Subject: Gripper for our assembly cells

We build automatic assembly cells for makers of pumps and valves. We need a three-jaw centric pneumatic gripper, size 64, with an open bore along its axis for a part-present light beam. The beam needs 6 mm clear. We expect to take 1,000 a year.

At 6 bar the three jaws together must grip with 600 N at 20 mm from the finger seats, and with 500 N at 50 mm, our longest finger. That carries parts of 3 kg and 2.5 kg, at a friction of 0.1 and a safety factor of two. Each jaw moves 3 mm, in 0.03 s. Air is filtered, 2 to 8 bar, from our 5/2 valves. Our pressure-holding valve keeps the grip if the supply fails.

The body sits on our 64 mm round tool plate. The plate has three M5 screws on a 57 mm circle. Two air outlets lie on a 49 mm circle, 18° either side of one screw, sealed by O-rings in the plate. Two 4 mm dowels, 10 mm proud, lie on a 55 mm circle, 102° either side of that same screw. Some cells use hoses instead, with M5 fittings to ISO 16030 at the side, and then we close the rear inlets with M3 screws. Our fingers have two M3 screws 12 mm apart and, between them, a cross key 5 mm wide and 1.8 mm high with a reamed 4 mm hole. We add two 8 mm round inductive switches, for open and closed, with leads leaving at the rear.

Without fingers it must stay within a 90 mm circle, 40 mm of height and 400 g. The halls are dry, 5 to 60 °C, and IP40 is enough. Regreasing should not fall due before one million cycles.

We aim at 380 euros each. We assume you have the usual turning, milling, grinding, sheet-metal and welding shops, some printing, and regular suppliers for castings, mouldings, rubber, heat treatment, coatings and catalogue parts.

The designer's answer:

**1. What the grip asks of the air**

A 3 kg part weighs about 30 N. At a friction of 0.1 and a factor of two it needs 30 × 2 / 0.1 = 600 N over three jaws, so 200 N each. With 50 mm fingers each jaw carries 167 N. The finger seat stands 1.2 mm proud of the body and the middle of the jaw guide lies 7.6 mm behind the face. The tilting moment is then 167 × 58.8 = 9.8 Nm at 6 bar, or 13.1 Nm at 8 bar, and this sizes the guides.

**2. One ring piston for three jaws**

Three small radial cylinders, one per jaw, would leave the bore free, but nothing would tie the jaws together and they would not centre. I use one piston on the axis that moves all three through one wedge. The light beam rules out a solid piston rod, so the piston is a ring. It runs round a fixed tube with a 7.5 mm bore.

The cylinder is 40 mm and the stem 14 mm. Closing force at 6 bar is 0.6 × π/4 × (40² − 14²) = 662 N. A 35 mm cylinder would give 485 N, too little for the grip worked out below. A larger one eats into the 3.5 mm of wall that separates the cylinder from the air drillings.

**3. A 30° wedge, between force and height**

With greased hooks at a friction of 0.1:

- 45° passes on 0.82 of the piston force, or 540 N before the guides take their share. It misses 600 N.
- 20° gives more force, but the piston must travel 8.4 mm. The extra 3 mm is needed twice, in the cylinder and in the wedge's room, and the height becomes about 42 mm against the 40 allowed.
- 30° passes on 1.39 times, or 920 N. The hook's play takes 0.06 mm from each jaw's travel, so the piston moves (3 + 0.06) / tan 30° = 5.3 mm. With 5.2 mm the jaws would fall short of their 3 mm.

The guides take up to a third of that at 20 mm, because the finger cocks the jaw. I therefore rate 600 N there and 500 N at 50 mm.

Each wedge arm ends in a slanted T-hook in a groove of its jaw, so it pushes and pulls without return springs. The hook is 8 mm wide and passes the 8.5 mm jaw slots, which lets the wedge go in from the jaw face. Fully open, only 2.6 mm of the hook's height is engaged. At 8 bar each hook carries 882 / 3 / sin 30° = 588 N before friction. Its 3.4 mm web sees 588 / (3.4 × 3.0) = 58 MPa there, and the bearing faces about 75 MPa.

**4. Jaws that slide straight in the housing**

Roller guides or hardened steel rails would last well, but they add pieces and fitting work that the price does not allow. The jaws are case-hardened 16MnCr5 and run directly in hard-anodised T-slots, 14 by 6 mm behind 4.6 mm lips. With the jaw open, about 20 mm of guide bears on two strips 2 mm wide, between the chamfers of lips and flange. The edge pressure at 8 bar is 6 × 13,100 / (4 × 20²) = 49 MPa. If one jaw takes the whole force it is 3 × 49 = 147 MPa, at which the coated lips are to be tested.

Play is 0.07 mm as cut, 0.045 mm after coating and 0.01 mm at the worst. Any jaw fits any slot, which saves matching. At 5 °C the aluminium slot closes on the steel by only about 0.002 mm.

The housing is 7075 aluminium and weighs about 160 g by estimate. In steel it would be some 450 g, over the limit for the whole gripper.

**5. Keeping the wedge straight when one jaw stalls**

The wedge is guided at two places: its 18.9 mm hub in a 19 mm well, and its 13.94 mm stem in a 14 mm bore. A boss carries the stem's bore 1.9 mm into the cylinder and gives 2.9 mm of guide behind the stem seal. The piston has 0.3 mm of play and touches the cylinder only with its seal.

The stem wall is 1.9 mm, which leaves little shoulder for a separate ring nut. The piston is therefore the nut, on M13 × 0.5. It centres on the ground stem and stops on the stem's end. With 3 Nm of preload (about 1.15 kN) and 8 bar (0.88 kN), half the thread cylinder of π × 13 × 2.4 mm shears at about 41 MPa.

**6. Air from the plate or from the side**

Each rear inlet leads by a 2 mm drilling to its M5 side port, and either end can be closed. The opening air also runs through a channel in the rear cover. The closing air passes under the cylinder floor and rises into the front chamber. Only 0.5 mm of metal lies above that drilling, but both its sides see the same pressure.

The larger chamber takes 1,178 × 5.3 mm = 6.2 cm³. In 0.03 s that is 66 m/s through 2 mm, well below the speed of sound.

One NBR gasket seals the cylinder and both passages. It is 1 mm thick in a 0.78 mm seat, so the cover lands metal to metal. Pressure over its 46.2 mm outside lifts with 1.34 kN at 8 bar, or 224 N per M3 screw. At 1.3 Nm each screw would hold about 2.2 kN. The two beside the air passages must also squeeze the rubber there, which I estimate at up to 4 kN together with the thickest sheet. With 0.45 kN from the air at 8 bar, that is slightly more than the two would hold. The cover screws are therefore of class 12.9 and tightened to 1.8 Nm, which gives 1.8 / (0.2 × 3) = 3 kN each, or 6 kN for the two. The cover's landing there and the housing's threads are to be tested at that.

**7. Switches outside the body**

The two switches stand parallel to the axis and look at the backs of two jaws. A jaw covers its switch as it opens, so a make contact reports open and a break contact closed. Split clamps let them be set along their length. Their 1.1 mm crowns keep the whole within 82 mm. Leads run to the rear in round grooves. There is no other wiring.

**8. How the pieces are made at 1,000 a year**

- Housing, covers and piston: 7075 bar, turned, milled or drilled as needed, and anodised. Dies for castings would not pay, and the bores need machining anyway.
- Wedge and jaws: 16MnCr5, cut soft, case hardened, then ground where they slide. The wedge's thread stays soft.
- Brackets: moulded PA6-GF30, 2,000 of each half. Their thin crowns must bend round the switch.
- Gasket: cut from sheet with a steel-rule die.
- Bought: O-rings, quad ring, screws, dowels, finger pins, plugs and their rings.

**9. Order of assembly and service**

1. Press the finger pins into the jaws and the cover dowel into the housing. Seat the stem seal.
2. Slide the greased jaws part way in. Seat the sliding O-ring for the tube in the wedge, then lower the wedge from the face until its hooks stand just over the jaw flanges.
3. Push each jaw in until its neck stops on the hook's tip. Press the wedge home, which draws in all three.
4. Fit the joint O-ring and quad ring. Screw on the piston from the rear with a pin spanner and threadlocker.
5. Lay the gasket and the tube's second O-ring in the rear cover and fit it with six screws, then fit the centre cover with its tube.
6. Fit plugs and brackets, and test for leaks, stroke and force.

Hooks, guides and hub take EP grease with MoS2. The cylinder, stem, tube and seals take pneumatic grease. Six screws open the cylinder once the gripper is off its plate.

**10. Check against the brief**

| Target | Verdict |
|---|---|
| 600 N at 20 mm, 500 N at 50 mm; 3 and 2.5 kg | to be tested; rests on a friction of 0.1 |
| 3 mm per jaw | met at nominal sizes, 5.3 × tan 30° − 0.06 = 3.0 mm; only 0.1 mm is free behind the wedge and the piston's hub, and the tolerances must still be added up for the stroke and for both gaps |
| 0.03 s | to be tested |
| 2 to 8 bar | missed, at 6 bar already, for parts held in a fixture, where one jaw can take the whole force and break its groove (first weak spot); to be tested at both ends |
| 6 mm clear bore | met, 7.5 mm |
| Plate, finger and hose interfaces | met: M5 threads on 57 mm; air inlets on 49 mm at 18°, with M3 threads to close them; dowel holes on 55 mm at 102°, 6 + 5 = 11 mm deep for 10 mm; M3 finger threads 12 mm apart, a 5.2 × 2 mm slot for the 5 × 1.8 mm key, and a 4 mm pin; M5 side ports |
| Two 8 mm switches | to be tested; a barrel longer than about 22 mm meets the edge of the 64 mm plate, so the buyer must still be asked for shorter switches or a notched plate |
| 90 mm circle | met, 82 mm over the brackets |
| 40 mm height | met as drawn, 35.7 mm over the finger seats; to be checked again with the taller hook and groove |
| 400 g | met by estimate as drawn, 320 g; the taller jaws, wedge and housing are still to be added |
| IP40 | met by geometry; open jaws still cover their slots, and the gap beside them is (8.5 − 7.8) / 2 = 0.35 mm, too narrow for the 1 mm test wire |
| 5 to 60 °C | met for the guide play, of which 0.01 − 0.002 = 0.008 mm is left at the worst; seals to be tested |
| One million cycles between greasings | to be tested; planned at 1.5 million |
| 380 euros | not costed, which must be done before release; direct guides, unmatched jaws and bar stock serve it |

Weak spots, of which I accept only the second and third:

- The walls of the jaw's T-groove bend at every grip. I estimate 560 MPa at 8 bar with 50 mm fingers, still to be tested. Fatigue at the groove's 1.1 mm corners must be worked out first. The 560 MPa is with the load shared by three jaws; a jaw that stalls alone takes up to three times its share, so the part must be free to centre itself. A part held in a fixture is not, and at 3 × 560 = 1,680 MPa a wall could break and drop it. At 6 bar it is still 1,680 × 6 / 8 = 1,260 MPa, more than the roughly 1,000 MPa that the steel's core bears. The groove must be worked out for one jaw taking the whole force at 8 bar; hook and walls must gain height, for which 40 − 35.7 = 4.3 mm are free, because wider slots would take the lands, only 4 mm wide, that guide the wedge's hub.
- The guides have no wipers, so the gripper is for dry halls only.
- Closing is about 6 percent weaker than opening.
- Without the outside holding valve, the grip is lost with the air, so the buyer's valve must be fitted in every cell.

The model below still lacks the stronger jaw groove, and I hold its release until that is worked out and the gripper is costed.

design.py (build123d, millimetres) builds the pieces and their assembly, and ends with product, the parts list, where each made piece names the folder of its shop programs. Its other words: bodies: what moves as one, the first standing still; joins: how the copies of a body hold; joints: a tree, each at 0 in the pose drawn; stops: copies that meet at the end of a range; loops: pins that close a linkage; order: each copy with the way it comes from, and how far; show: about six seconds of the product at work; stands: false if it is held, hung or bolted down; mounted: what a wall, door or bench holds; along: threaded on before the wire is fixed; yearly: how many are made in a year; spec: the ratings, loads, sizes and flows of such a product; drives: what moves each axis; tools: tool points with their payload.

FILE: design.py
"""Three-jaw centric pneumatic gripper, size 64, with a through-bore.

A ring piston drives a three-armed wedge along the axis; its slanted T-hooks push and pull the jaws in their T-slots.
The housing guides the wedge at its hub and at its stem.
Heights count from the housing's jaw face toward the mounting face, radii from the axis.
"""
import math

from build123d import *


# Metric threads: diameter, pitch
M2_5, M3, M5 = (2.5, 0.45), (3, 0.5), (5, 0.8)
edge_break = 0.3
coated_play = 0.1  # between two hard-anodised pieces; their coats take half of it

# Layout
jaw_angles = (330, 90, 210)
mount_angles = (270, 30, 150)
bracket_angles = (330, 210)
port_side = 270
jaw_stroke = 3
jaw_opened = 1
hook_angle = 30  # from the axis
hook_tan = math.tan(math.radians(hook_angle))
hook_cos = math.cos(math.radians(hook_angle))
hook_play = 0.05
jaw_lag = hook_play / hook_cos  # what the play takes from a jaw's stroke; the piston makes it up
piston_stroke = (jaw_stroke + jaw_lag) / hook_tan
piston_drop = (jaw_opened + jaw_lag) / hook_tan

# Housing
body_d, body_h = 64, 28.5
body_r = body_d / 2
rim_chamfer = 0.5
flat_r, flat_angle = 25.5, 33  # the three sloping flats
slot_w, lip_h = 8.5, 4.6
lip_chamfer = 0.4  # clears the radius at the root of the jaw's flange
guide_w, guide_h = 14, 6
guide_top = lip_h + guide_h
recess_d, recess_h = 30, 1.4
well_d, well_h = 19, 12.6  # its three lands between the slots guide the wedge's hub
arm_room_r, arm_room_corner = 17.5, 3.2
stem_bore, wall_t = 14, 3.7
cylinder_d, cylinder_lead = 40, 0.7  # the mouth is wider than the free quad ring
floor_z = well_h + wall_t
boss_d, boss_h, boss_chamfer = 19, 1.9, 0.2  # draws the stem's guide out into the cylinder, and stops the piston
boss_z = floor_z + boss_h  # the guide lies where a hook's force crosses the axis; one jaw stalled at 6 bar puts 20 to 25 MPa on it
wide_groove, narrow_groove = 1.9, 1.3  # for O-ring cords of 1.5 and 1
stem_groove_d, stem_seal_wall = 16.5, 0.6  # the seal lies ahead of the guide and keeps dirt from it
seal_wall_bore = stem_bore + 0.2  # clear of the stem: a single loaded jaw bears on guide and hub alone
stem_seal_z = well_h + stem_seal_wall + wide_groove / 2
seal_lead = 30  # degrees, on the ends that are pushed through a seal and on the cylinder's mouth

# Robot side: M4 screws pass from the front, or ISO metric M5 screws go in from the rear
mount_r, mount_pocket_w, mount_pocket_h = 28.5, 8, 11.5
mount_thread = 9
mouth_chamfer, mouth_depth, mouth_runout, ledge_r = 0.4, 0.6, 9.2, 31.5  # chamfers round a mounting pocket
mouth_from, mouth_to = (r / math.sin(math.radians(flat_angle)) for r in (mount_r - flat_r, body_r + 0.5 - flat_r))  # up the slope
locator_d, locator_h, locator_r, locator_angles = 4, 5, 27.5, (12, 168)  # H7 for ISO 2338 dowels

# Air: M5 side ports for the 4 mm studs of ISO 16030, and M3 rear ports, which O-rings in the robot's adapter seal
port_spread = 18
close_port, open_port = (port_side - port_spread, 14.8), (port_side + port_spread, 22.8)  # angle, height
port_seat_d, port_seat_r = 9, 31.3
port_thread, port_depth = 5.5, 7.5
passage_d, passage_r = 2, 24.5
riser_d, riser_r, riser_h = 3, 18.3, 2.6  # from the closing port up into the cylinder
plug_d, plug_h, plug_length, plug_key, plug_edge = 8, 1.8, 4.5, 2.5, 0.4
plug_ring_d, plug_ring_t = 7.8, 0.5

# Jaw: x counts from the middle of the cross slot
jaw_r = 23.25 + jaw_opened
pad_l, pad_w, pad_h, pad_chamfer, pad_corner = 17.5, 7.8, 1.2, 0.4, 0.5
guide_play = 0.07  # 0.045 after hard anodising and 0.01 at the worst, so any jaw fits any slot
flange_w, flange_low, flange_high = guide_w - guide_play, lip_h + guide_play / 2, guide_top - guide_play / 2
flange_root = 0.5
cross_slot_w, cross_slot_h = 5.2, 2
finger_pitch = 12  # ISO metric M3 for the fingers
finger_thread, finger_depth = 5, 6.5
pin_d, pin_l, pin_sunk = 4, 6, 0.6
pin_hole, pin_hole_h = pin_d - 0.01, 5.2  # ground after hardening, a press fit for an m6 pin
nose_l, nose_z, nose_corner = 17.75, 1.7, 1  # the end under the centre cover; its slant and corners lead it into the slot
neck_l = 12.2  # the neck ends where the T-groove begins, so the whole track lies in the hard flange

# Wedge: radii at its lower face, from where the three slanted planes lean outward
head_d, head_h = 30.2, 5.5  # the round blunts the hooks' tips, which leads them into their grooves
hub_d, stem_d, stem_hole = well_d - 0.1, stem_bore - 0.06, 10.2  # hard anodising takes 0.025 of both plays
relief_r, relief_w = 8.5, 4.6  # beside each arm, to clear the corners of the housing's lands
root_r, hook_r, crest_r = 6.2, 9.3, 12.3
hook_w, web_w = 8, 3.4  # the webs and the grooves' lips keep the T-slot cutter's square corners
groove_corner = 1.1  # radius at the root of a groove's walls, which every grip bends; the hook's crest is chamfered as much
hook_chamfer = 0.7  # on the lips' side: it keeps the hook on the ground part of the lips
side_play, nose_gap = 0.2, 0.35
groove_neck = 4
wedge_open_z = nose_z
wedge_z = wedge_open_z + piston_stroke - piston_drop
entry_r = head_d / 2 + neck_l  # where a jaw's neck stops on its hook's tip, and the hook stands over the groove
slide_groove_d, slide_seal_z = 12.5, 3.3  # the seal on the tube

# The stem's end, from the housing's boss when open: pilot, seal groove (also the thread's relief), thread
pilot_h, pilot_play, stem_lead = 2.6, 0.03, 0.5  # the piston centres on the ground stem itself
joint_groove_d = 12.3
stem_thread, stem_chamfer = (13, 0.5), 0.35
nut_h = 2.4  # short, as on a ring nut: it shears at 40 MPa with its preload and 8 bar
nut_relief_d, nut_relief_w = 13.1, 0.9
socket_h = pilot_h + narrow_groove + nut_h + nut_relief_w
stem_shoulder, stem_end = (boss_z - wedge_open_z + h for h in (pilot_h, socket_h))
joint_seal_z = stem_shoulder + narrow_groove / 2

# Piston: hub and stem guide it, and only its seal touches the cylinder
piston_d, piston_t, piston_hub_d = cylinder_d - 0.3, 5, 18
floor_gap = 0.5  # lets air under the piston when it lies on the boss
dish_d, dish_h = boss_d + 1, boss_h - floor_gap
quad_cord, quad_groove_d, quad_groove_w = 2.62, 35.5, 3.1
quad_z = piston_t / 2
pilot_d, piston_bore = stem_d + pilot_play, stem_hole
stem_seat_t = 1.1  # the land that the stem's ground end is tightened against, to 3 Nm
nut_z, stem_seat_z = dish_h + pilot_h + narrow_groove, dish_h + socket_h
piston_h = stem_seat_z + stem_seat_t
spanner_d, spanner_h, spanner_r = 3, 3, 13
piston_z = wedge_z + stem_end - stem_seat_z

# Rear cover: its heights count from the housing's rear face
cover_t = 6
notch_w = 6.2
spigot_d, spigot_bore = cylinder_d - coated_play, 35
spigot_h = body_h - floor_z - floor_gap - piston_stroke - piston_t
hub_room_d, hub_room_h = 19, 3.4
tube_bore, tube_groove_d = 10, 11.5
tube_seal_z = (hub_room_h + cover_t) / 2
channel_w, channel_h, channel_end_r = 2.5, 2.7, 16
rear_port_thread = 3
cover_screw_r, cover_screw_spread, cover_screw_l = 27.5, 22, 8
cover_screw_angles = [a + way * cover_screw_spread for a in jaw_angles for way in (-1, 1)]
cover_screw_hole, cover_screw_seat_d, cover_screw_seat_h = 3.4, 6, 3.3
cover_screw_thread, cover_screw_depth = 6.2, 7.2
dowel_d, dowel_l, dowel_in, dowel_angle = 3, 8, 4.5, 90  # clocks the cover
dowel_seat, dowel_seat_h = dowel_d - 0.01, 5  # press fit for an m6 pin, which is also shut in at both ends
dowel_hole, dowel_hole_h, locator_clear = 3.1, 4, 4.5
gasket_t, gasket_tab_w, gasket_rim_d = 1, 26, 63.4  # calendered sheet, within 0.1 of its thickness
gasket_seat_h = 0.78  # the cover lands on the housing and squeezes it 22%: 13% the thinnest sheet, 29% the thickest
gasket_bore, gasket_d, gasket_fillet = 40.2, 46.2, 2.5
ring_room, tab_room = 1.5, 0.7  # the ring fills 83% of its seat, the thickest sheet 91%; the tab also spreads toward the rim
window_w, window_ends = 3.8, (23.8, 25.5)  # a slot round each air passage leaves the tab in narrow webs, which can spread
window_side = (gasket_tab_w + notch_w) / 4
gasket_windows = [[(way * window_side, -y) for y in window_ends] for way in (-1, 1)]
gasket_notch_r = mount_r - 1  # squeezed, it comes up to the cover's notch and stays clear of the mounting screw
spill_w, spill_h, spill_spread = 1.5, 0.4, 40  # a groove along the spigot takes the rubber that the tab sheds inward
spill_r = (spigot_d + spill_w) / 2

# Centre cover and tube
lid_d, lid_t, lid_flat_r = recess_d - coated_play, 2, 14.2
bore_d, bore_mouth_d = 7.5, 9.6
tube_d, tube_lead = tube_bore - 0.08, 0.6
lid_screw_r, lid_screw_hole, lid_sink_d = 11.9, 2.7, 5.7
lid_screw_l, lid_screw_thread, lid_screw_depth = 6, 5.2, 6.2
lid_z = recess_h - lid_t
tube_end = body_h + cover_t - 0.1 - lid_z

# Switch brackets: 8 mm bores for M8 x 1 inductive switches (IEC 60947-5-2)
seat_r, bracket_z = 29.5, 19.1
bracket_w, bracket_h, bracket_t, bracket_corner = 20, 10.5, 5.1, 0.5
bracket_draft = 1  # degrees
seat_play = 0.25
switch_d, clamp_gap = 8, 0.9  # the screw beside the gap comes tight on the switch, at 0.12 Nm, and leaves the gap open
bracket_pitch, bracket_hole, bracket_sink_d = 13.2, 3.3, 6.9
bracket_screw_l, bracket_thread, bracket_depth = 16, 7, 8
switch_way_d, switch_way_r = 12, 35.6  # groove for the switch and its lead

# Bought screws
sunk_heads = {2.5: (5, 1.5, 1.5), 3: (6, 1.7, 2)}  # DIN 7991: head diameter, head height, key
cap_head_d, cap_head_h, cap_key = 5.5, 3, 2.5  # ISO 4762 M3

# Ratings
bar, most_bar = 6, 8
close_newtons = bar / 10 * math.pi / 4 * (cylinder_d**2 - stem_bore**2)
# Hooks, guides and the wedge's hub run in lithium EP grease with MoS2 (friction 0.1); cylinder, stem, tube and seals in a
# pneumatic grease that NBR bears. Both are renewed every 1.5 million cycles.
grip_newtons, grip_reach = 600, 20  # all three jaws, that far from the pads, after friction in hooks and guides
longest_finger = 50  # a longer finger cocks its jaw harder: the force falls evenly to 500 N here, and the payload to 2.5 kg
stroke_seconds = 0.03

MIN_Z = (Align.CENTER, Align.CENTER, Align.MIN)
MAX_Z = (Align.CENTER, Align.CENTER, Align.MAX)


def polar(r, angle, z=0):
    return r * math.cos(math.radians(angle)), r * math.sin(math.radians(angle)), z


def radial(angle, r=0, z=0):
    """The plane that faces outward at that angle: its x runs round the body, its y along the axis."""
    return Plane(polar(r, angle, z), x_dir=polar(1, angle + 90), z_dir=polar(1, angle))


def leaning(angle, r, z, lean):
    """A radial plane that leans outward toward the rear."""
    normal = polar(math.cos(math.radians(lean)), angle, -math.sin(math.radians(lean)))
    return Plane(polar(r, angle, z), x_dir=polar(1, angle + 90), z_dir=normal)


def lead(length):
    """How far a seal's lead-in of that length steps off the radius."""
    return length * math.tan(math.radians(seal_lead))


def groove(r, root_d, z, width):
    """The four corners of a seal groove, in rising order."""
    return [(r, z - width / 2), (root_d / 2, z - width / 2), (root_d / 2, z + width / 2), (r, z + width / 2)]


def section(points):
    """The half section of a turned piece."""
    with BuildSketch(Plane.XZ) as half:
        Polygon(*points, align=None)
    return half.sketch


def tapped_hole(thread, length, depth):
    d, pitch = thread
    Cylinder(d / 2, length, align=MAX_Z, mode=Mode.SUBTRACT)
    Cylinder((d - pitch) / 2, depth, align=MAX_Z, mode=Mode.SUBTRACT)


def open_slots(r, width, angles):
    """Round-ended slots from radius r out through the rim."""
    with BuildSketch() as slots:
        with Locations(*[Rot(0, 0, a) for a in angles]):
            SlotCenterPoint((body_r + width / 2, 0), (r, 0), width)
    return slots.sketch


def hex_socket(key, depth, top=0):
    with BuildSketch(Plane.XY.offset(top)) as socket:
        RegularPolygon(key / 2, 6, major_radius=False, rotation=30)
    extrude(socket.sketch, amount=-depth, mode=Mode.SUBTRACT)


def pocket_mouth():
    """The outer line of the chamfers on both sides of a mounting pocket; they run out toward the face."""
    x = mount_pocket_w / 2 + mouth_chamfer
    with BuildSketch() as mouth:
        with BuildLine():
            side = CenterArc((x - mouth_runout, mouth_from), mouth_runout, -45, 45)
            Polyline(side @ 1, (x, mouth_to), (-x, mouth_to), (-x, mouth_from))
            other = CenterArc((mouth_runout - x, mouth_from), mouth_runout, 180, 45)
            Line(other @ 1, side @ 0)
        make_face()
    return mouth.sketch


def make_housing():
    c = edge_break
    with BuildPart() as housing:
        revolve(section([
            (recess_d / 2 + c, 0), (body_r - rim_chamfer, 0), (body_r, rim_chamfer), (body_r, body_h - c), (body_r - c, body_h),
            (cylinder_d / 2 + lead(cylinder_lead), body_h), (cylinder_d / 2, body_h - cylinder_lead), (cylinder_d / 2, floor_z),
            (boss_d / 2, floor_z), (boss_d / 2, boss_z), (stem_bore / 2 + boss_chamfer, boss_z), (stem_bore / 2, boss_z - boss_chamfer),
            *groove(stem_bore / 2, stem_groove_d, stem_seal_z, wide_groove)[:0:-1], (seal_wall_bore / 2, well_h + stem_seal_wall),
            (seal_wall_bore / 2, well_h + c), (seal_wall_bore / 2 + c, well_h), (well_d / 2, well_h), (well_d / 2, recess_h + c), (well_d / 2 + c, recess_h),
            (recess_d / 2, recess_h), (recess_d / 2, c)]), Axis.Z)

        # T-slots, and room for the wedge's arms behind them
        half = [(slot_w / 2 + c, 0), (slot_w / 2, c), (slot_w / 2, lip_h - lip_chamfer), (slot_w / 2 + lip_chamfer, lip_h),
                (guide_w / 2, lip_h), (guide_w / 2, guide_top)]
        with BuildSketch(*[radial(a) for a in jaw_angles]):
            Polygon(*half, *[(-x, y) for x, y in half[::-1]], align=None)
        extrude(amount=body_r, mode=Mode.SUBTRACT)
        with BuildSketch(Plane.XY.offset(guide_top)):
            with PolarLocations(arm_room_r / 2, 3, jaw_angles[0]):
                RectangleRounded(arm_room_r, slot_w, arm_room_corner)
        extrude(amount=well_h - guide_top, mode=Mode.SUBTRACT)

        # Sloping flats and mounting pockets
        with Locations(*[leaning(a, flat_r, 0, flat_angle) for a in mount_angles]):
            Box(body_d, body_h, body_r, align=MIN_Z, mode=Mode.SUBTRACT)
        extrude(open_slots(mount_r, mount_pocket_w, mount_angles), amount=mount_pocket_h, mode=Mode.SUBTRACT)
        with Locations(*[polar(mount_r, a) for a in mount_angles]):
            Cone(mount_pocket_w / 2 + mouth_chamfer, mount_pocket_w / 2 - mouth_chamfer, 2 * mouth_chamfer, align=MIN_Z, mode=Mode.SUBTRACT)
        for a in mount_angles:
            extrude(leaning(a, flat_r, 0, flat_angle) * pocket_mouth(), amount=-mouth_depth, taper=45, mode=Mode.SUBTRACT)
        with Locations(*[leaning(a, ledge_r, mount_pocket_h, flat_angle) for a in mount_angles]):
            Box(mount_pocket_w, mount_pocket_w / 2, 1, align=MIN_Z, mode=Mode.SUBTRACT)
        with Locations(*[polar(mount_r, a, body_h) for a in mount_angles]):
            tapped_hole(M5, mount_thread, body_h - mount_pocket_h)

        # Bracket seats and the switches' ways
        with Locations(*[radial(a, seat_r, bracket_z) for a in bracket_angles]):
            Box(body_d, bracket_h + seat_play, body_r - seat_r, align=MIN_Z, mode=Mode.SUBTRACT)
            with GridLocations(bracket_pitch, 0, 2, 1):
                tapped_hole(M3, bracket_thread, bracket_depth)
        with Locations(*[polar(switch_way_r, a, body_h) for a in bracket_angles]):
            Cylinder(switch_way_d / 2, body_h - guide_top, align=MAX_Z, mode=Mode.SUBTRACT)

        # Side ports, each with a passage to the rear face
        for angle, z in (close_port, open_port):
            with Locations(radial(angle, port_seat_r, z)):
                Cylinder(port_seat_d / 2, body_r - port_seat_r, align=MIN_Z, mode=Mode.SUBTRACT)
                tapped_hole(M5, port_thread, port_depth)
            with Locations(polar(passage_r, angle, body_h)):
                Cylinder(passage_d / 2, body_h - z, align=MAX_Z, mode=Mode.SUBTRACT)
        with Locations(radial(close_port[0], port_seat_r, close_port[1])):
            Cylinder(passage_d / 2, port_seat_r - riser_r, align=MAX_Z, mode=Mode.SUBTRACT)
        with Locations(polar(riser_r, close_port[0], floor_z)):
            Cylinder(riser_d / 2, riser_h, align=MAX_Z, mode=Mode.SUBTRACT)

        # Screw and dowel holes of both covers and of the robot side
        with Locations(*[Pos(polar(lid_screw_r, a, recess_h)) * Rot(180, 0, 0) for a in mount_angles]):
            tapped_hole(M2_5, lid_screw_thread, lid_screw_depth)
        with Locations(*[polar(cover_screw_r, a, body_h) for a in cover_screw_angles]):
            tapped_hole(M3, cover_screw_thread, cover_screw_depth)
        with Locations(polar(cover_screw_r, dowel_angle, body_h)):
            CounterSinkHole(dowel_seat / 2, dowel_d / 2 + c, dowel_seat_h, 90)
        with Locations(*[polar(locator_r, a, body_h) for a in locator_angles]):
            CounterSinkHole(locator_d / 2, locator_d / 2 + c, locator_h, 90)
    return housing.part


def gasket_outline(round_ring=0, beside_tab=0):
    """A ring's outside, with the tab that lies round both air passages."""
    with BuildSketch() as outline:
        Circle(gasket_d / 2 + round_ring)
        with Locations(Rot(0, 0, port_side)):
            Rectangle(body_r + 1, gasket_tab_w + 2 * beside_tab, align=(Align.MIN, Align.CENTER))
        fillet(outline.vertices().sort_by_distance((0, 0, 0))[:3].filter_by(lambda v: v.Y < -1), gasket_fillet - beside_tab)
    return outline.sketch


def make_rear_cover():
    c = edge_break
    with BuildPart() as cover:
        revolve(section([
            (spigot_bore / 2, -spigot_h), (spigot_d / 2 - c, -spigot_h), (spigot_d / 2, c - spigot_h), (spigot_d / 2, 0),
            (body_r - c, 0), (body_r, c), (body_r, cover_t - c), (body_r - c, cover_t), (tube_bore / 2 + c, cover_t), (tube_bore / 2, cover_t - c),
            *groove(tube_bore / 2, tube_groove_d, tube_seal_z, narrow_groove)[::-1], (tube_bore / 2, hub_room_h + c), (tube_bore / 2 + c, hub_room_h),
            (hub_room_d / 2, hub_room_h), (hub_room_d / 2, 0), (spigot_bore / 2, 0)]), Axis.Z)

        # Gasket seat, open at the rim on the port side, and the spill groove behind the tab
        with BuildSketch():
            add(gasket_outline(ring_room, tab_room))
            Circle(spigot_d / 2, mode=Mode.SUBTRACT)
        extrude(amount=gasket_seat_h, mode=Mode.SUBTRACT)
        with BuildSketch():
            with BuildLine(mode=Mode.PRIVATE):
                spill = CenterArc((0, 0), spill_r, port_side - spill_spread, 2 * spill_spread)
            SlotArc(spill, spill_w)
        extrude(amount=gasket_seat_h + spill_h, mode=Mode.SUBTRACT)

        # Notches for mounting screws and switches
        extrude(open_slots(mount_r, notch_w, mount_angles), amount=cover_t, mode=Mode.SUBTRACT)
        with Locations(*[polar(switch_way_r, a) for a in bracket_angles]):
            Hole(switch_way_d / 2)

        # Rear ports; a channel takes the opening air into the cylinder
        with Locations(*[polar(passage_r, a, cover_t) for a, _ in (close_port, open_port)]):
            tapped_hole(M3, rear_port_thread, cover_t)
        with BuildSketch(Plane.XY.offset(channel_h)):
            with PolarLocations((passage_r + channel_end_r) / 2, 1, open_port[0]):
                SlotCenterToCenter(passage_r - channel_end_r, channel_w)
        extrude(amount=-channel_h - spigot_h, mode=Mode.SUBTRACT)

        with Locations(*[polar(cover_screw_r, a, cover_t) for a in cover_screw_angles]):
            CounterBoreHole(cover_screw_hole / 2, cover_screw_seat_d / 2, cover_screw_seat_h)
        with Locations(*[polar(locator_r, a) for a in locator_angles]):
            Hole(locator_clear / 2)
        with Locations(Pos(polar(cover_screw_r, dowel_angle)) * Rot(180, 0, 0)):
            CounterSinkHole(dowel_hole / 2, dowel_hole / 2 + c, dowel_hole_h, 90)
    return cover.part


def make_gasket():
    with BuildPart() as gasket:
        with BuildSketch():
            add(gasket_outline())
            Circle(gasket_rim_d / 2, mode=Mode.INTERSECT)
            Circle(gasket_bore / 2, mode=Mode.SUBTRACT)
            add(open_slots(gasket_notch_r, notch_w, [port_side]), mode=Mode.SUBTRACT)
            for inner, outer in gasket_windows:
                SlotCenterPoint((Vector(inner) + Vector(outer)) / 2, outer, window_w, mode=Mode.SUBTRACT)
        extrude(amount=gasket_t)
    return gasket.part


def make_centre_cover():
    c, mouth = edge_break, (bore_mouth_d - bore_d) / 2
    with BuildPart() as lid:
        revolve(section([
            (bore_d / 2, mouth), (bore_mouth_d / 2, 0), (lid_d / 2 - c, 0), (lid_d / 2, c), (lid_d / 2, lid_t - c), (lid_d / 2 - c, lid_t),
            (tube_d / 2, lid_t), (tube_d / 2, tube_end - tube_lead), (tube_d / 2 - lead(tube_lead), tube_end),
            (bore_d / 2 + c, tube_end), (bore_d / 2, tube_end - c)]), Axis.Z)
        with Locations(*[radial(a, lid_flat_r) for a in jaw_angles]):
            Box(lid_d, 4 * lid_t, lid_t, align=MIN_Z, mode=Mode.SUBTRACT)
        with Locations(*[leaning(a, lid_flat_r - c, 0, 45) for a in jaw_angles]):
            Box(lid_d, lid_t, lid_t, align=MIN_Z, mode=Mode.SUBTRACT)
        with Locations(*[Pos(polar(lid_screw_r, a)) * Rot(180, 0, 0) for a in mount_angles]):
            CounterSinkHole(lid_screw_hole / 2, lid_sink_d / 2, lid_t, 90)
    return lid.part


def jaw_plan(length, width, inner_corner):
    with BuildSketch() as plan:
        with Locations((-length, 0)):
            Rectangle(length + pad_l / 2, width, align=(Align.MIN, Align.CENTER))
        fillet(plan.vertices().group_by(Axis.X)[-1], pad_corner)
        fillet(plan.vertices().group_by(Axis.X)[0], inner_corner)
    return plan.sketch


def t_groove():
    """The section of a jaw's T-groove, from its floor toward the nose."""
    with BuildSketch(Plane.XZ) as outline:
        Rectangle(hook_w + side_play, (crest_r - hook_r) * hook_cos + hook_play, align=(Align.CENTER, Align.MAX))
        fillet(outline.vertices().group_by(Axis.Y)[-1], groove_corner)
        Rectangle(groove_neck, nose_l, align=(Align.CENTER, Align.MAX))
    return outline.sketch


def make_jaw():
    floor = cross_slot_h - pad_h
    with BuildPart() as jaw:
        # Flange, neck, and the two pads with the cross slot between them
        with Locations((0, 0, flange_low)):
            Box(body_d, body_d, flange_high - flange_low, align=MIN_Z)
        extrude(Plane.XY.offset(nose_z) * jaw_plan(neck_l, pad_w, pad_corner), amount=flange_low - nose_z)
        fillet(jaw.faces().filter_by(Plane.XY).sort_by(Axis.Z)[1].inner_wires()[0].edges(), flange_root)
        extrude(jaw_plan(nose_l, flange_w, nose_corner), amount=flange_high, mode=Mode.INTERSECT)
        chamfer(jaw.edges().group_by(Axis.Z)[-1], edge_break)
        with Locations(*[leaning(a, flange_w / 2 - edge_break, flange_low, 45) for a in (90, 270)]):
            Box(body_d, 1, 1, align=MIN_Z, mode=Mode.SUBTRACT)
        with BuildSketch(Plane.XY.offset(floor)):
            RectangleRounded(pad_l, pad_w, pad_corner)
        extrude(amount=nose_z - floor)
        with BuildSketch(Plane.XY.offset(-pad_h)):
            with GridLocations((pad_l + cross_slot_w) / 2, 0, 2, 1):
                RectangleRounded((pad_l - cross_slot_w) / 2, pad_w, pad_corner)
        extrude(amount=cross_slot_h)
        chamfer(jaw.edges().group_by(Axis.Z)[0], pad_chamfer)

        # Finger threads and pin hole
        with Locations(Pos(0, 0, -pad_h) * Rot(180, 0, 0)):
            with GridLocations(finger_pitch, 0, 2, 1):
                tapped_hole(M3, finger_thread, finger_depth)
        with Locations(Pos(0, 0, floor) * Rot(180, 0, 0)):
            CounterSinkHole(pin_hole / 2, pin_d / 2 + edge_break, pin_hole_h, 90)

        # Slanted nose and T-groove for the wedge's hook
        with Locations(leaning(0, root_r + nose_gap - jaw_r, wedge_z, hook_angle)):
            Box(2 * guide_w, body_h, nose_l, align=MAX_Z, mode=Mode.SUBTRACT)
        extrude(leaning(0, crest_r - jaw_r, wedge_z, hook_angle).offset(hook_play / 2) * t_groove(), amount=body_h / 2, both=True, mode=Mode.SUBTRACT)
    return jaw.part


def wedge_outline():
    """Three arms, and between them the three lands of the hub."""
    with BuildSketch() as outline:
        Circle(hub_d / 2)
        with PolarLocations(head_d / 2, 3, jaw_angles[0]):
            Rectangle(head_d, hook_w)
        with PolarLocations(relief_r, 3, jaw_angles[0]):
            with GridLocations(0, hook_w + relief_w, 1, 2):
                SlotCenterPoint((head_d / 2, 0), (0, 0), relief_w, mode=Mode.SUBTRACT)
    return outline.sketch


def make_wedge():
    thread_r, c = stem_thread[0] / 2, edge_break
    with BuildPart() as wedge:
        extrude(wedge_outline(), amount=head_h)
        chamfer(wedge.edges().filter_by(Plane.XY), c)
        Cylinder(stem_bore / 2, stem_end, align=MIN_Z)
        revolve(section([
            (stem_hole / 2, c), (stem_hole / 2 + c, 0), (head_d / 2, 0), (head_d / 2, head_h), (stem_d / 2, head_h),
            (stem_d / 2, stem_shoulder - stem_lead), (stem_d / 2 - lead(stem_lead), stem_shoulder),
            *groove(thread_r, joint_groove_d, joint_seal_z, narrow_groove)[1:], (thread_r, stem_end - stem_chamfer), (thread_r - stem_chamfer, stem_end),
            (stem_hole / 2, stem_end), *groove(stem_hole / 2, slide_groove_d, slide_seal_z, wide_groove)[::-1]]), Axis.Z, mode=Mode.INTERSECT)

        # Each arm: a slanted crest, and a groove down each side that leaves the T-hook on its web
        with Locations(*[leaning(a, crest_r, 0, hook_angle) for a in jaw_angles]):
            Box(2 * hook_w, 3 * head_h, head_h, align=MIN_Z, mode=Mode.SUBTRACT)
        with Locations(*[leaning(a, root_r, 0, hook_angle) for a in jaw_angles]):
            with GridLocations(web_w + hook_w, 0, 2, 1):
                Box(hook_w, 3 * head_h, (hook_r - root_r) * hook_cos, align=MIN_Z, mode=Mode.SUBTRACT)

        # Chamfers down the four long edges of each hook
        for r, size in ((crest_r, groove_corner), (hook_r, hook_chamfer)):
            with Locations(*[leaning(a, r, 0, hook_angle) for a in jaw_angles]):
                with GridLocations(hook_w, 0, 2, 1):
                    Box(size * math.sqrt(2), 3 * head_h, size * math.sqrt(2), rotation=(0, 45, 0), mode=Mode.SUBTRACT)
    return wedge.part


def make_piston():
    c, r, thread_r = edge_break, piston_d / 2, stem_thread[0] / 2
    with BuildPart() as piston:
        revolve(section([
            (pilot_d / 2, dish_h + c), (pilot_d / 2 + lead(c), dish_h), (dish_d / 2, dish_h), (dish_d / 2, 0), (r - c, 0), (r, c),
            *groove(r, quad_groove_d, quad_z, quad_groove_w), (r, piston_t - c), (r - c, piston_t),
            (piston_hub_d / 2, piston_t), (piston_hub_d / 2, piston_h - c), (piston_hub_d / 2 - c, piston_h),
            (piston_bore / 2 + c, piston_h), (piston_bore / 2, piston_h - c), (piston_bore / 2, stem_seat_z),
            *groove(thread_r, nut_relief_d, stem_seat_z - nut_relief_w / 2, nut_relief_w)[2::-1], (thread_r, nut_z), (pilot_d / 2, nut_z)]), Axis.Z)
        with Locations((0, 0, piston_t)):
            with PolarLocations(spanner_r, 2):
                Hole(spanner_d / 2, spanner_h)
    return piston.part


def make_bracket_base():
    """Half a switch clamp: its parting face lies on z = 0 and is relieved on one side of the bore."""
    with BuildPart() as half:
        with BuildSketch():
            RectangleRounded(bracket_w, bracket_h, bracket_corner)
        extrude(amount=bracket_t, taper=bracket_draft)
        chamfer(half.edges().group_by(Axis.Z)[-1], edge_break)
        Box(bracket_w, bracket_h, clamp_gap, align=(Align.MIN, Align.CENTER, Align.CENTER), mode=Mode.SUBTRACT)
        Cylinder(switch_d / 2, bracket_h, rotation=(90, 0, 0), mode=Mode.SUBTRACT)
        with GridLocations(bracket_pitch, 0, 2, 1):
            Hole(bracket_hole / 2)
    return half.part


def make_bracket_cap():
    with BuildPart() as cap:
        add(make_bracket_base())
        with Locations((0, 0, bracket_t)):
            with GridLocations(bracket_pitch, 0, 2, 1):
                CounterSinkHole(bracket_hole / 2, bracket_sink_d / 2, bracket_t, 90)
    return cap.part


def make_sunk_screw(d, length):
    head, height, key = sunk_heads[d]
    with BuildPart() as screw:
        revolve(section([(0, 0), (head / 2, 0), (head / 2, (head - d) / 2 - height), (d / 2, -height),
                         (d / 2, 0.1 * d - length), (0.4 * d, -length), (0, -length)]), Axis.Z)
        hex_socket(key, 0.4 * d)
    return screw.part


def make_cover_screw():
    with BuildPart() as screw:
        Cylinder(cap_head_d / 2, cap_head_h, align=MIN_Z)
        Cylinder(M3[0] / 2, cover_screw_l, align=MAX_Z)
        chamfer(screw.edges().group_by(Axis.Z)[0] + screw.edges().group_by(Axis.Z)[-1], edge_break)
        hex_socket(cap_key, 0.55 * cap_head_h, cap_head_h)
    return screw.part


def make_plug():
    with BuildPart() as plug:
        Cylinder(plug_d / 2, plug_h, align=MAX_Z)
        fillet(plug.edges().group_by(Axis.Z)[-1], plug_edge)
        Cylinder(M5[0] / 2, plug_h + plug_length, align=MAX_Z)
        chamfer(plug.edges().group_by(Axis.Z)[0], plug_edge)
        hex_socket(plug_key, plug_key)
        Cone(plug_key / 2, plug_key / 2 + edge_break, edge_break, align=MAX_Z, mode=Mode.SUBTRACT)
    return plug.part


def make_plug_ring():
    with BuildPart() as ring:
        Cylinder(plug_ring_d / 2, plug_ring_t, align=MIN_Z)
        Hole(M5[0] / 2 + 0.05)
    return ring.part


def make_dowel(d, length):
    with BuildPart() as dowel:
        Cylinder(d / 2, length, align=MIN_Z)
        chamfer(dowel.edges().filter_by(GeomType.CIRCLE), d / 10)
    return dowel.part


def make_o_ring(bore, cord):
    with BuildPart() as ring:
        Torus((bore + cord) / 2, cord / 2)
    return ring.part


def make_quad_ring():
    lobe = quad_cord / 5
    with BuildPart() as ring:
        with BuildSketch(Plane.XZ):
            with Locations(((quad_groove_d + cylinder_d) / 4, 0)):
                Rectangle(quad_cord - 1.2 * lobe, quad_cord - 1.2 * lobe)
                with GridLocations(quad_cord - 2 * lobe, quad_cord - 2 * lobe, 2, 2):
                    Circle(lobe)
        revolve(axis=Axis.Z)
    return ring.part


def at(z):
    """On the axis, at that height behind the jaw face; the pads stand on z = 0."""
    return Pos(0, 0, pad_h + z)


face, rear, flipped = at(0), at(body_h), Rot(180, 0, 0)
jaw_places = [face * Rot(0, 0, a) * Pos(jaw_r, 0, 0) for a in jaw_angles]
# Both clamping gaps look toward the ports
bracket_places = [face * radial(a, seat_r + bracket_t, bracket_z).location * Rot(0, 0, turn) for a, turn in zip(bracket_angles, (180, 0))]
bracket_screw_top = bracket_t - (bracket_sink_d - M3[0]) / 2 + sunk_heads[3][1]
lid_screw_top = lid_z + (lid_sink_d - M2_5[0]) / 2 - sunk_heads[2.5][1]
port_places = [face * radial(a, port_seat_r, z).location for a, z in (close_port, open_port)]

if __name__ == "__main__":
    jaw, finger_pin, plug, plug_ring = make_jaw(), make_dowel(pin_d, pin_l), make_plug(), make_plug_ring()
    bracket_base, bracket_cap = make_bracket_base(), make_bracket_cap()
    cover_screw, lid_screw, bracket_screw = make_cover_screw(), make_sunk_screw(2.5, lid_screw_l), make_sunk_screw(3, bracket_screw_l)
    assembly = Compound(children=[
        face * make_housing(),  # Housing-1
        rear * make_rear_cover(),  # Rear cover-1
        rear * make_gasket(),  # Gasket-1
        at(lid_z) * make_centre_cover(),  # Centre cover-1
        at(wedge_z) * make_wedge(),  # Wedge-1
        at(piston_z) * make_piston(),  # Piston-1
        *[place * jaw for place in jaw_places],  # Jaw
        *[place * Pos(0, 0, pin_sunk - pad_h) * finger_pin for place in jaw_places],  # Finger pin
        *[place * flipped * bracket_base for place in bracket_places],  # Bracket base
        *[place * bracket_cap for place in bracket_places],  # Bracket cap
        *[place * Pos(way * bracket_pitch / 2, 0, bracket_screw_top) * bracket_screw for place in bracket_places for way in (-1, 1)],  # Bracket screw
        *[face * Pos(polar(lid_screw_r, a, lid_screw_top)) * flipped * lid_screw for a in mount_angles],  # Centre screw
        *[rear * Pos(polar(cover_screw_r, a, cover_t - cover_screw_seat_h)) * cover_screw for a in cover_screw_angles],  # Cover screw
        rear * Pos(polar(cover_screw_r, dowel_angle, -dowel_in)) * make_dowel(dowel_d, dowel_l),  # Cover dowel-1
        *[place * Pos(0, 0, plug_ring_t + plug_h) * plug for place in port_places],  # Port plug
        *[place * plug_ring for place in port_places],  # Plug ring
        at(piston_z + quad_z) * make_quad_ring(),  # Piston seal-1
        at(stem_seal_z) * make_o_ring(13.5, 1.5),  # Stem seal-1
        at(wedge_z + joint_seal_z) * make_o_ring(12, 1),  # Joint seal-1
        at(wedge_z + slide_seal_z) * make_o_ring(9.5, 1.5),  # Sliding tube seal-1
        at(body_h + tube_seal_z) * make_o_ring(9.5, 1),  # Fixed tube seal-1
    ])


def thread(male, size, start, end):
    return [{"male": male, "d": size[0], "pitch": size[1], "from": [0, 0, start], "to": [0, 0, end]}]


def made(folder, material, finish, **more):
    return {"folder": folder, "material": material, "finish": finish, **more}


def put(*copies, way, travel, **more):
    return {"put": list(copies), "from": list(way), "travel": travel, **more}


ALUMINIUM, STEEL, HARD_COAT = "aluminium 7075-T6", "case-hardening steel 16MnCr5", "#b4a48e anodised aluminium"
PLASTIC, BLACK = "PA6-GF30", "#3b393c plastic"  # the bracket's thin crown bends round the switch
UP, DOWN = (0, 0, 1), (0, 0, -1)
jaws = list(enumerate(jaw_angles, 1))

# Supply: filtered air, 2 to 8 bar, from an outside 5/2 valve through the two rear ports; the side ports are plugged.
# There is nothing electric: the two 24 V switches are accessories, and their brackets are empty.
# A jaw covers its switch as it opens, so a make contact reports "open" and a break contact "closed".
product = {
    "name": "Three-jaw centric pneumatic gripper with through-bore, size 64",
    "yearly": 1000,
    "pieces": {
        "Housing": made("housing", ALUMINIUM, HARD_COAT),
        "Rear cover": made("rear_cover", ALUMINIUM, HARD_COAT),
        "Centre cover": made("centre_cover", ALUMINIUM, HARD_COAT),
        "Gasket": made("gasket", "rubber NBR", "#4a3a2c rubber"),
        "Wedge": made("wedge", STEEL, "steel", threads=thread(True, stem_thread, stem_shoulder + narrow_groove, stem_end)),
        "Piston": made("piston", ALUMINIUM, "anodised aluminium", threads=thread(False, stem_thread, nut_z, nut_z + nut_h)),
        "Jaw": made("jaw", STEEL, "#7c7a7b steel"),
        "Bracket base": made("bracket_base", PLASTIC, BLACK),
        "Bracket cap": made("bracket_cap", PLASTIC, BLACK),
        "Finger pin": {"bought": f"ISO2338 {pin_d}x{pin_l}"},
        "Cover dowel": {"bought": f"ISO2338 {dowel_d}x{dowel_l}"},
        "Cover screw": {"bought": f"ISO4762 M3x{cover_screw_l}"},  # class 12.9, tightened to 1.8 Nm
        "Bracket screw": {"bought": f"countersunk socket screw DIN 7991 M3x{bracket_screw_l}", "material": "stainless steel 304", "finish": "stainless steel",
                          "grams": 0.9, "threads": thread(True, M3, -sunk_heads[3][1], -bracket_screw_l)},
        "Centre screw": {"bought": f"countersunk socket screw DIN 7991 M2.5x{lid_screw_l}", "material": "stainless steel 304", "finish": "stainless steel",
                         "grams": 0.3, "threads": thread(True, M2_5, -sunk_heads[2.5][1], -lid_screw_l)},
        "Port plug": {"bought": "blanking screw M5 with hexagon socket", "material": "steel", "finish": "zinc steel",
                      "grams": 1.3, "threads": thread(True, M5, -plug_h, -plug_h - plug_length)},
        "Plug ring": {"bought": "polyamide sealing ring for M5, 5.1 x 7.8 x 0.5", "material": "PA6", "finish": "grey plastic", "grams": 0.02},
        "Piston seal": {"bought": "quad ring seal 34.59 x 2.62, NBR 70", "material": "rubber NBR", "finish": "black rubber", "grams": 0.8},
        "Stem seal": {"bought": "ORING 13.5x1.5", "material": "rubber NBR"},
        "Joint seal": {"bought": "ORING 12x1", "material": "rubber NBR"},
        "Sliding tube seal": {"bought": "ORING 9.5x1.5", "material": "rubber NBR"},
        "Fixed tube seal": {"bought": "ORING 9.5x1", "material": "rubber NBR"},
    },
    "bodies": {
        "housing": ["Housing-1"],
        "piston": ["Piston-1", "Wedge-1", "Piston seal-1", "Joint seal-1", "Sliding tube seal-1"],
        **{f"jaw {n}": [f"Jaw-{n}", f"Finger pin-{n}"] for n, _ in jaws},
    },
    "joins": [["Cover dowel-1", "Housing-1", "press"], *[[f"Finger pin-{n}", f"Jaw-{n}", "press"] for n, _ in jaws],
              ["Piston-1", "Wedge-1", "glue"]],  # screwed on; the glue is removable threadlocker, as on the screws of covers and brackets
    "joints": [
        {"name": "piston", "type": "slide", "on": "housing", "moves": "piston", "at": [0, 0, pad_h + piston_z], "axis": DOWN,
         "range": [-piston_drop, piston_stroke - piston_drop]},
        *[{"name": f"jaw {n}", "type": "slide", "on": "housing", "moves": f"jaw {n}", "at": polar(jaw_r, a, pad_h + lip_h + guide_h / 2), "axis": polar(1, a),
           "range": [-jaw_opened - jaw_lag, jaw_stroke - jaw_opened]} for n, a in jaws],
    ],
    # Each T-hook bears with flat faces in its jaw's slanted groove, not as a pin in a slot
    "loops": [{"between": [f"jaw {n}", "piston"], "type": "slot", "at": polar((hook_r + crest_r + head_h * hook_tan) / 2, a, pad_h + wedge_z + head_h / 2),
               "axis": polar(1, a + 90), "along": polar(hook_tan * hook_cos, a, hook_cos)} for n, a in jaws],
    "stops": [{"joint": "piston", "at": -piston_drop, "between": ["Piston-1", "Rear cover-1"]},
              {"joint": "piston", "at": piston_stroke - piston_drop, "between": ["Piston-1", "Housing-1"]}],
    "drives": [{"joint": "piston", "by": ["Housing-1", "Piston-1"], "rated": round(close_newtons), "peak": round(close_newtons * most_bar / bar),
                "speed": round(piston_stroke / stroke_seconds), "brake": False}],
    # All three jaws share the payload through the user's fingers, at a friction of 0.1 and a safety factor of 2
    "tools": [{"on": "Jaw-1", "at": polar(jaw_r, jaw_angles[0], -grip_reach), "payload_kg": 3}],
    "order": [
        {"put": ["Housing-1"]},
        put("Cover dowel-1", way=UP, travel=10),
        put("Stem seal-1", way=UP, travel=20),  # every rubber ring is folded into its groove or stretched over its land
        *[step for n, a in jaws for step in (
            {"group": f"jaw {n}", "steps": [{"put": [f"Jaw-{n}"]}, put(f"Finger pin-{n}", way=DOWN, travel=10)]},
            put(f"@jaw {n}", way=polar(1, a), travel=30))],
        {"group": "wedge", "steps": [{"put": ["Wedge-1"]}, put("Sliding tube seal-1", way=DOWN, travel=10)]},
        # The wedge goes in until its hooks stand just over the flanges; hub and stem guide it by then, and the stem seal holds it.
        # Each jaw in turn is pushed in until its neck stops on the hook's tip. Pressed home, the wedge draws all three jaws in.
        put("@wedge", way=DOWN, travel=30, aside={copy: polar(entry_r - jaw_r, a) for n, a in jaws for copy in (f"Jaw-{n}", f"Finger pin-{n}")}),
        put("Joint seal-1", way=UP, travel=10),
        {"group": "piston", "steps": [{"put": ["Piston-1"]}, put("Piston seal-1", way=UP, travel=10)]},
        put("@piston", way=UP, travel=15),  # the last 3 mm are screwed, with a pin spanner
        {"group": "rear cover", "steps": [{"put": ["Rear cover-1"]}, put("Fixed tube seal-1", way=UP, travel=10), put("Gasket-1", way=DOWN, travel=10)]},
        put("@rear cover", way=UP, travel=10),
        put(*[f"Cover screw-{n}" for n in range(1, 7)], way=UP, travel=15),
        put("Centre cover-1", way=DOWN, travel=40),
        put(*[f"Centre screw-{n}" for n in range(1, 4)], way=DOWN, travel=10),
        *[put(f"{piece}-{n}", way=polar(1, a), travel=10) for n, (a, _) in enumerate((close_port, open_port), 1) for piece in ("Plug ring", "Port plug")],
        *[step for n, a in enumerate(bracket_angles, 1) for step in (
            put(f"Bracket base-{n}", way=polar(1, a), travel=10),
            put(f"Bracket cap-{n}", way=polar(1, a), travel=10),
            put(f"Bracket screw-{2 * n - 1}", f"Bracket screw-{2 * n}", way=polar(1, a), travel=20))],
    ],
    "show": [{"move": {"piston": to - piston_drop}, "seconds": seconds}
             for to, seconds in ((piston_stroke, 1), (0, 1.2), (0, 0.6), (piston_stroke, 1.2), (0, 1.2), (piston_drop, 0.8))],
    "stands": False,
    "mounted": ["Housing-1", "Rear cover-1"],
    "spec": {
        "grams": 320,
        "ip": 40,
        "mates": [["Housing-1", f"PCD {2 * mount_r:g}"], ["Housing-1", "M5"], ["Rear cover-1", "M3"], ["Jaw-1", "M3"]],
        # The force is that of all three jaws together
        "work": [{"drive": "piston", "by": "fluid", "out": "jaw 1", "travel": jaw_stroke, "newtons": grip_newtons, "rated": round(close_newtons)}],
        # Each flow ends in its chamber, and vents back through the same port
        "flows": [{"of": "air", "bar": bar, "bore": 1.5, "in": polar(passage_r, a, pad_h + body_h + cover_t - 1), "out": polar(riser_r - 3, a, pad_h + z)}
                  for a, z in ((close_port[0], floor_z + 1.5), (open_port[0], body_h - 1.5))],
        "loads": [{"in": "Housing-1", "bar": most_bar},
                  *[{"on": f"Jaw-{n}", "newtons": grip_newtons / 3, "way": polar(1, a), "at": polar(jaw_r, a, -longest_finger)} for n, a in jaws]],
    },
}
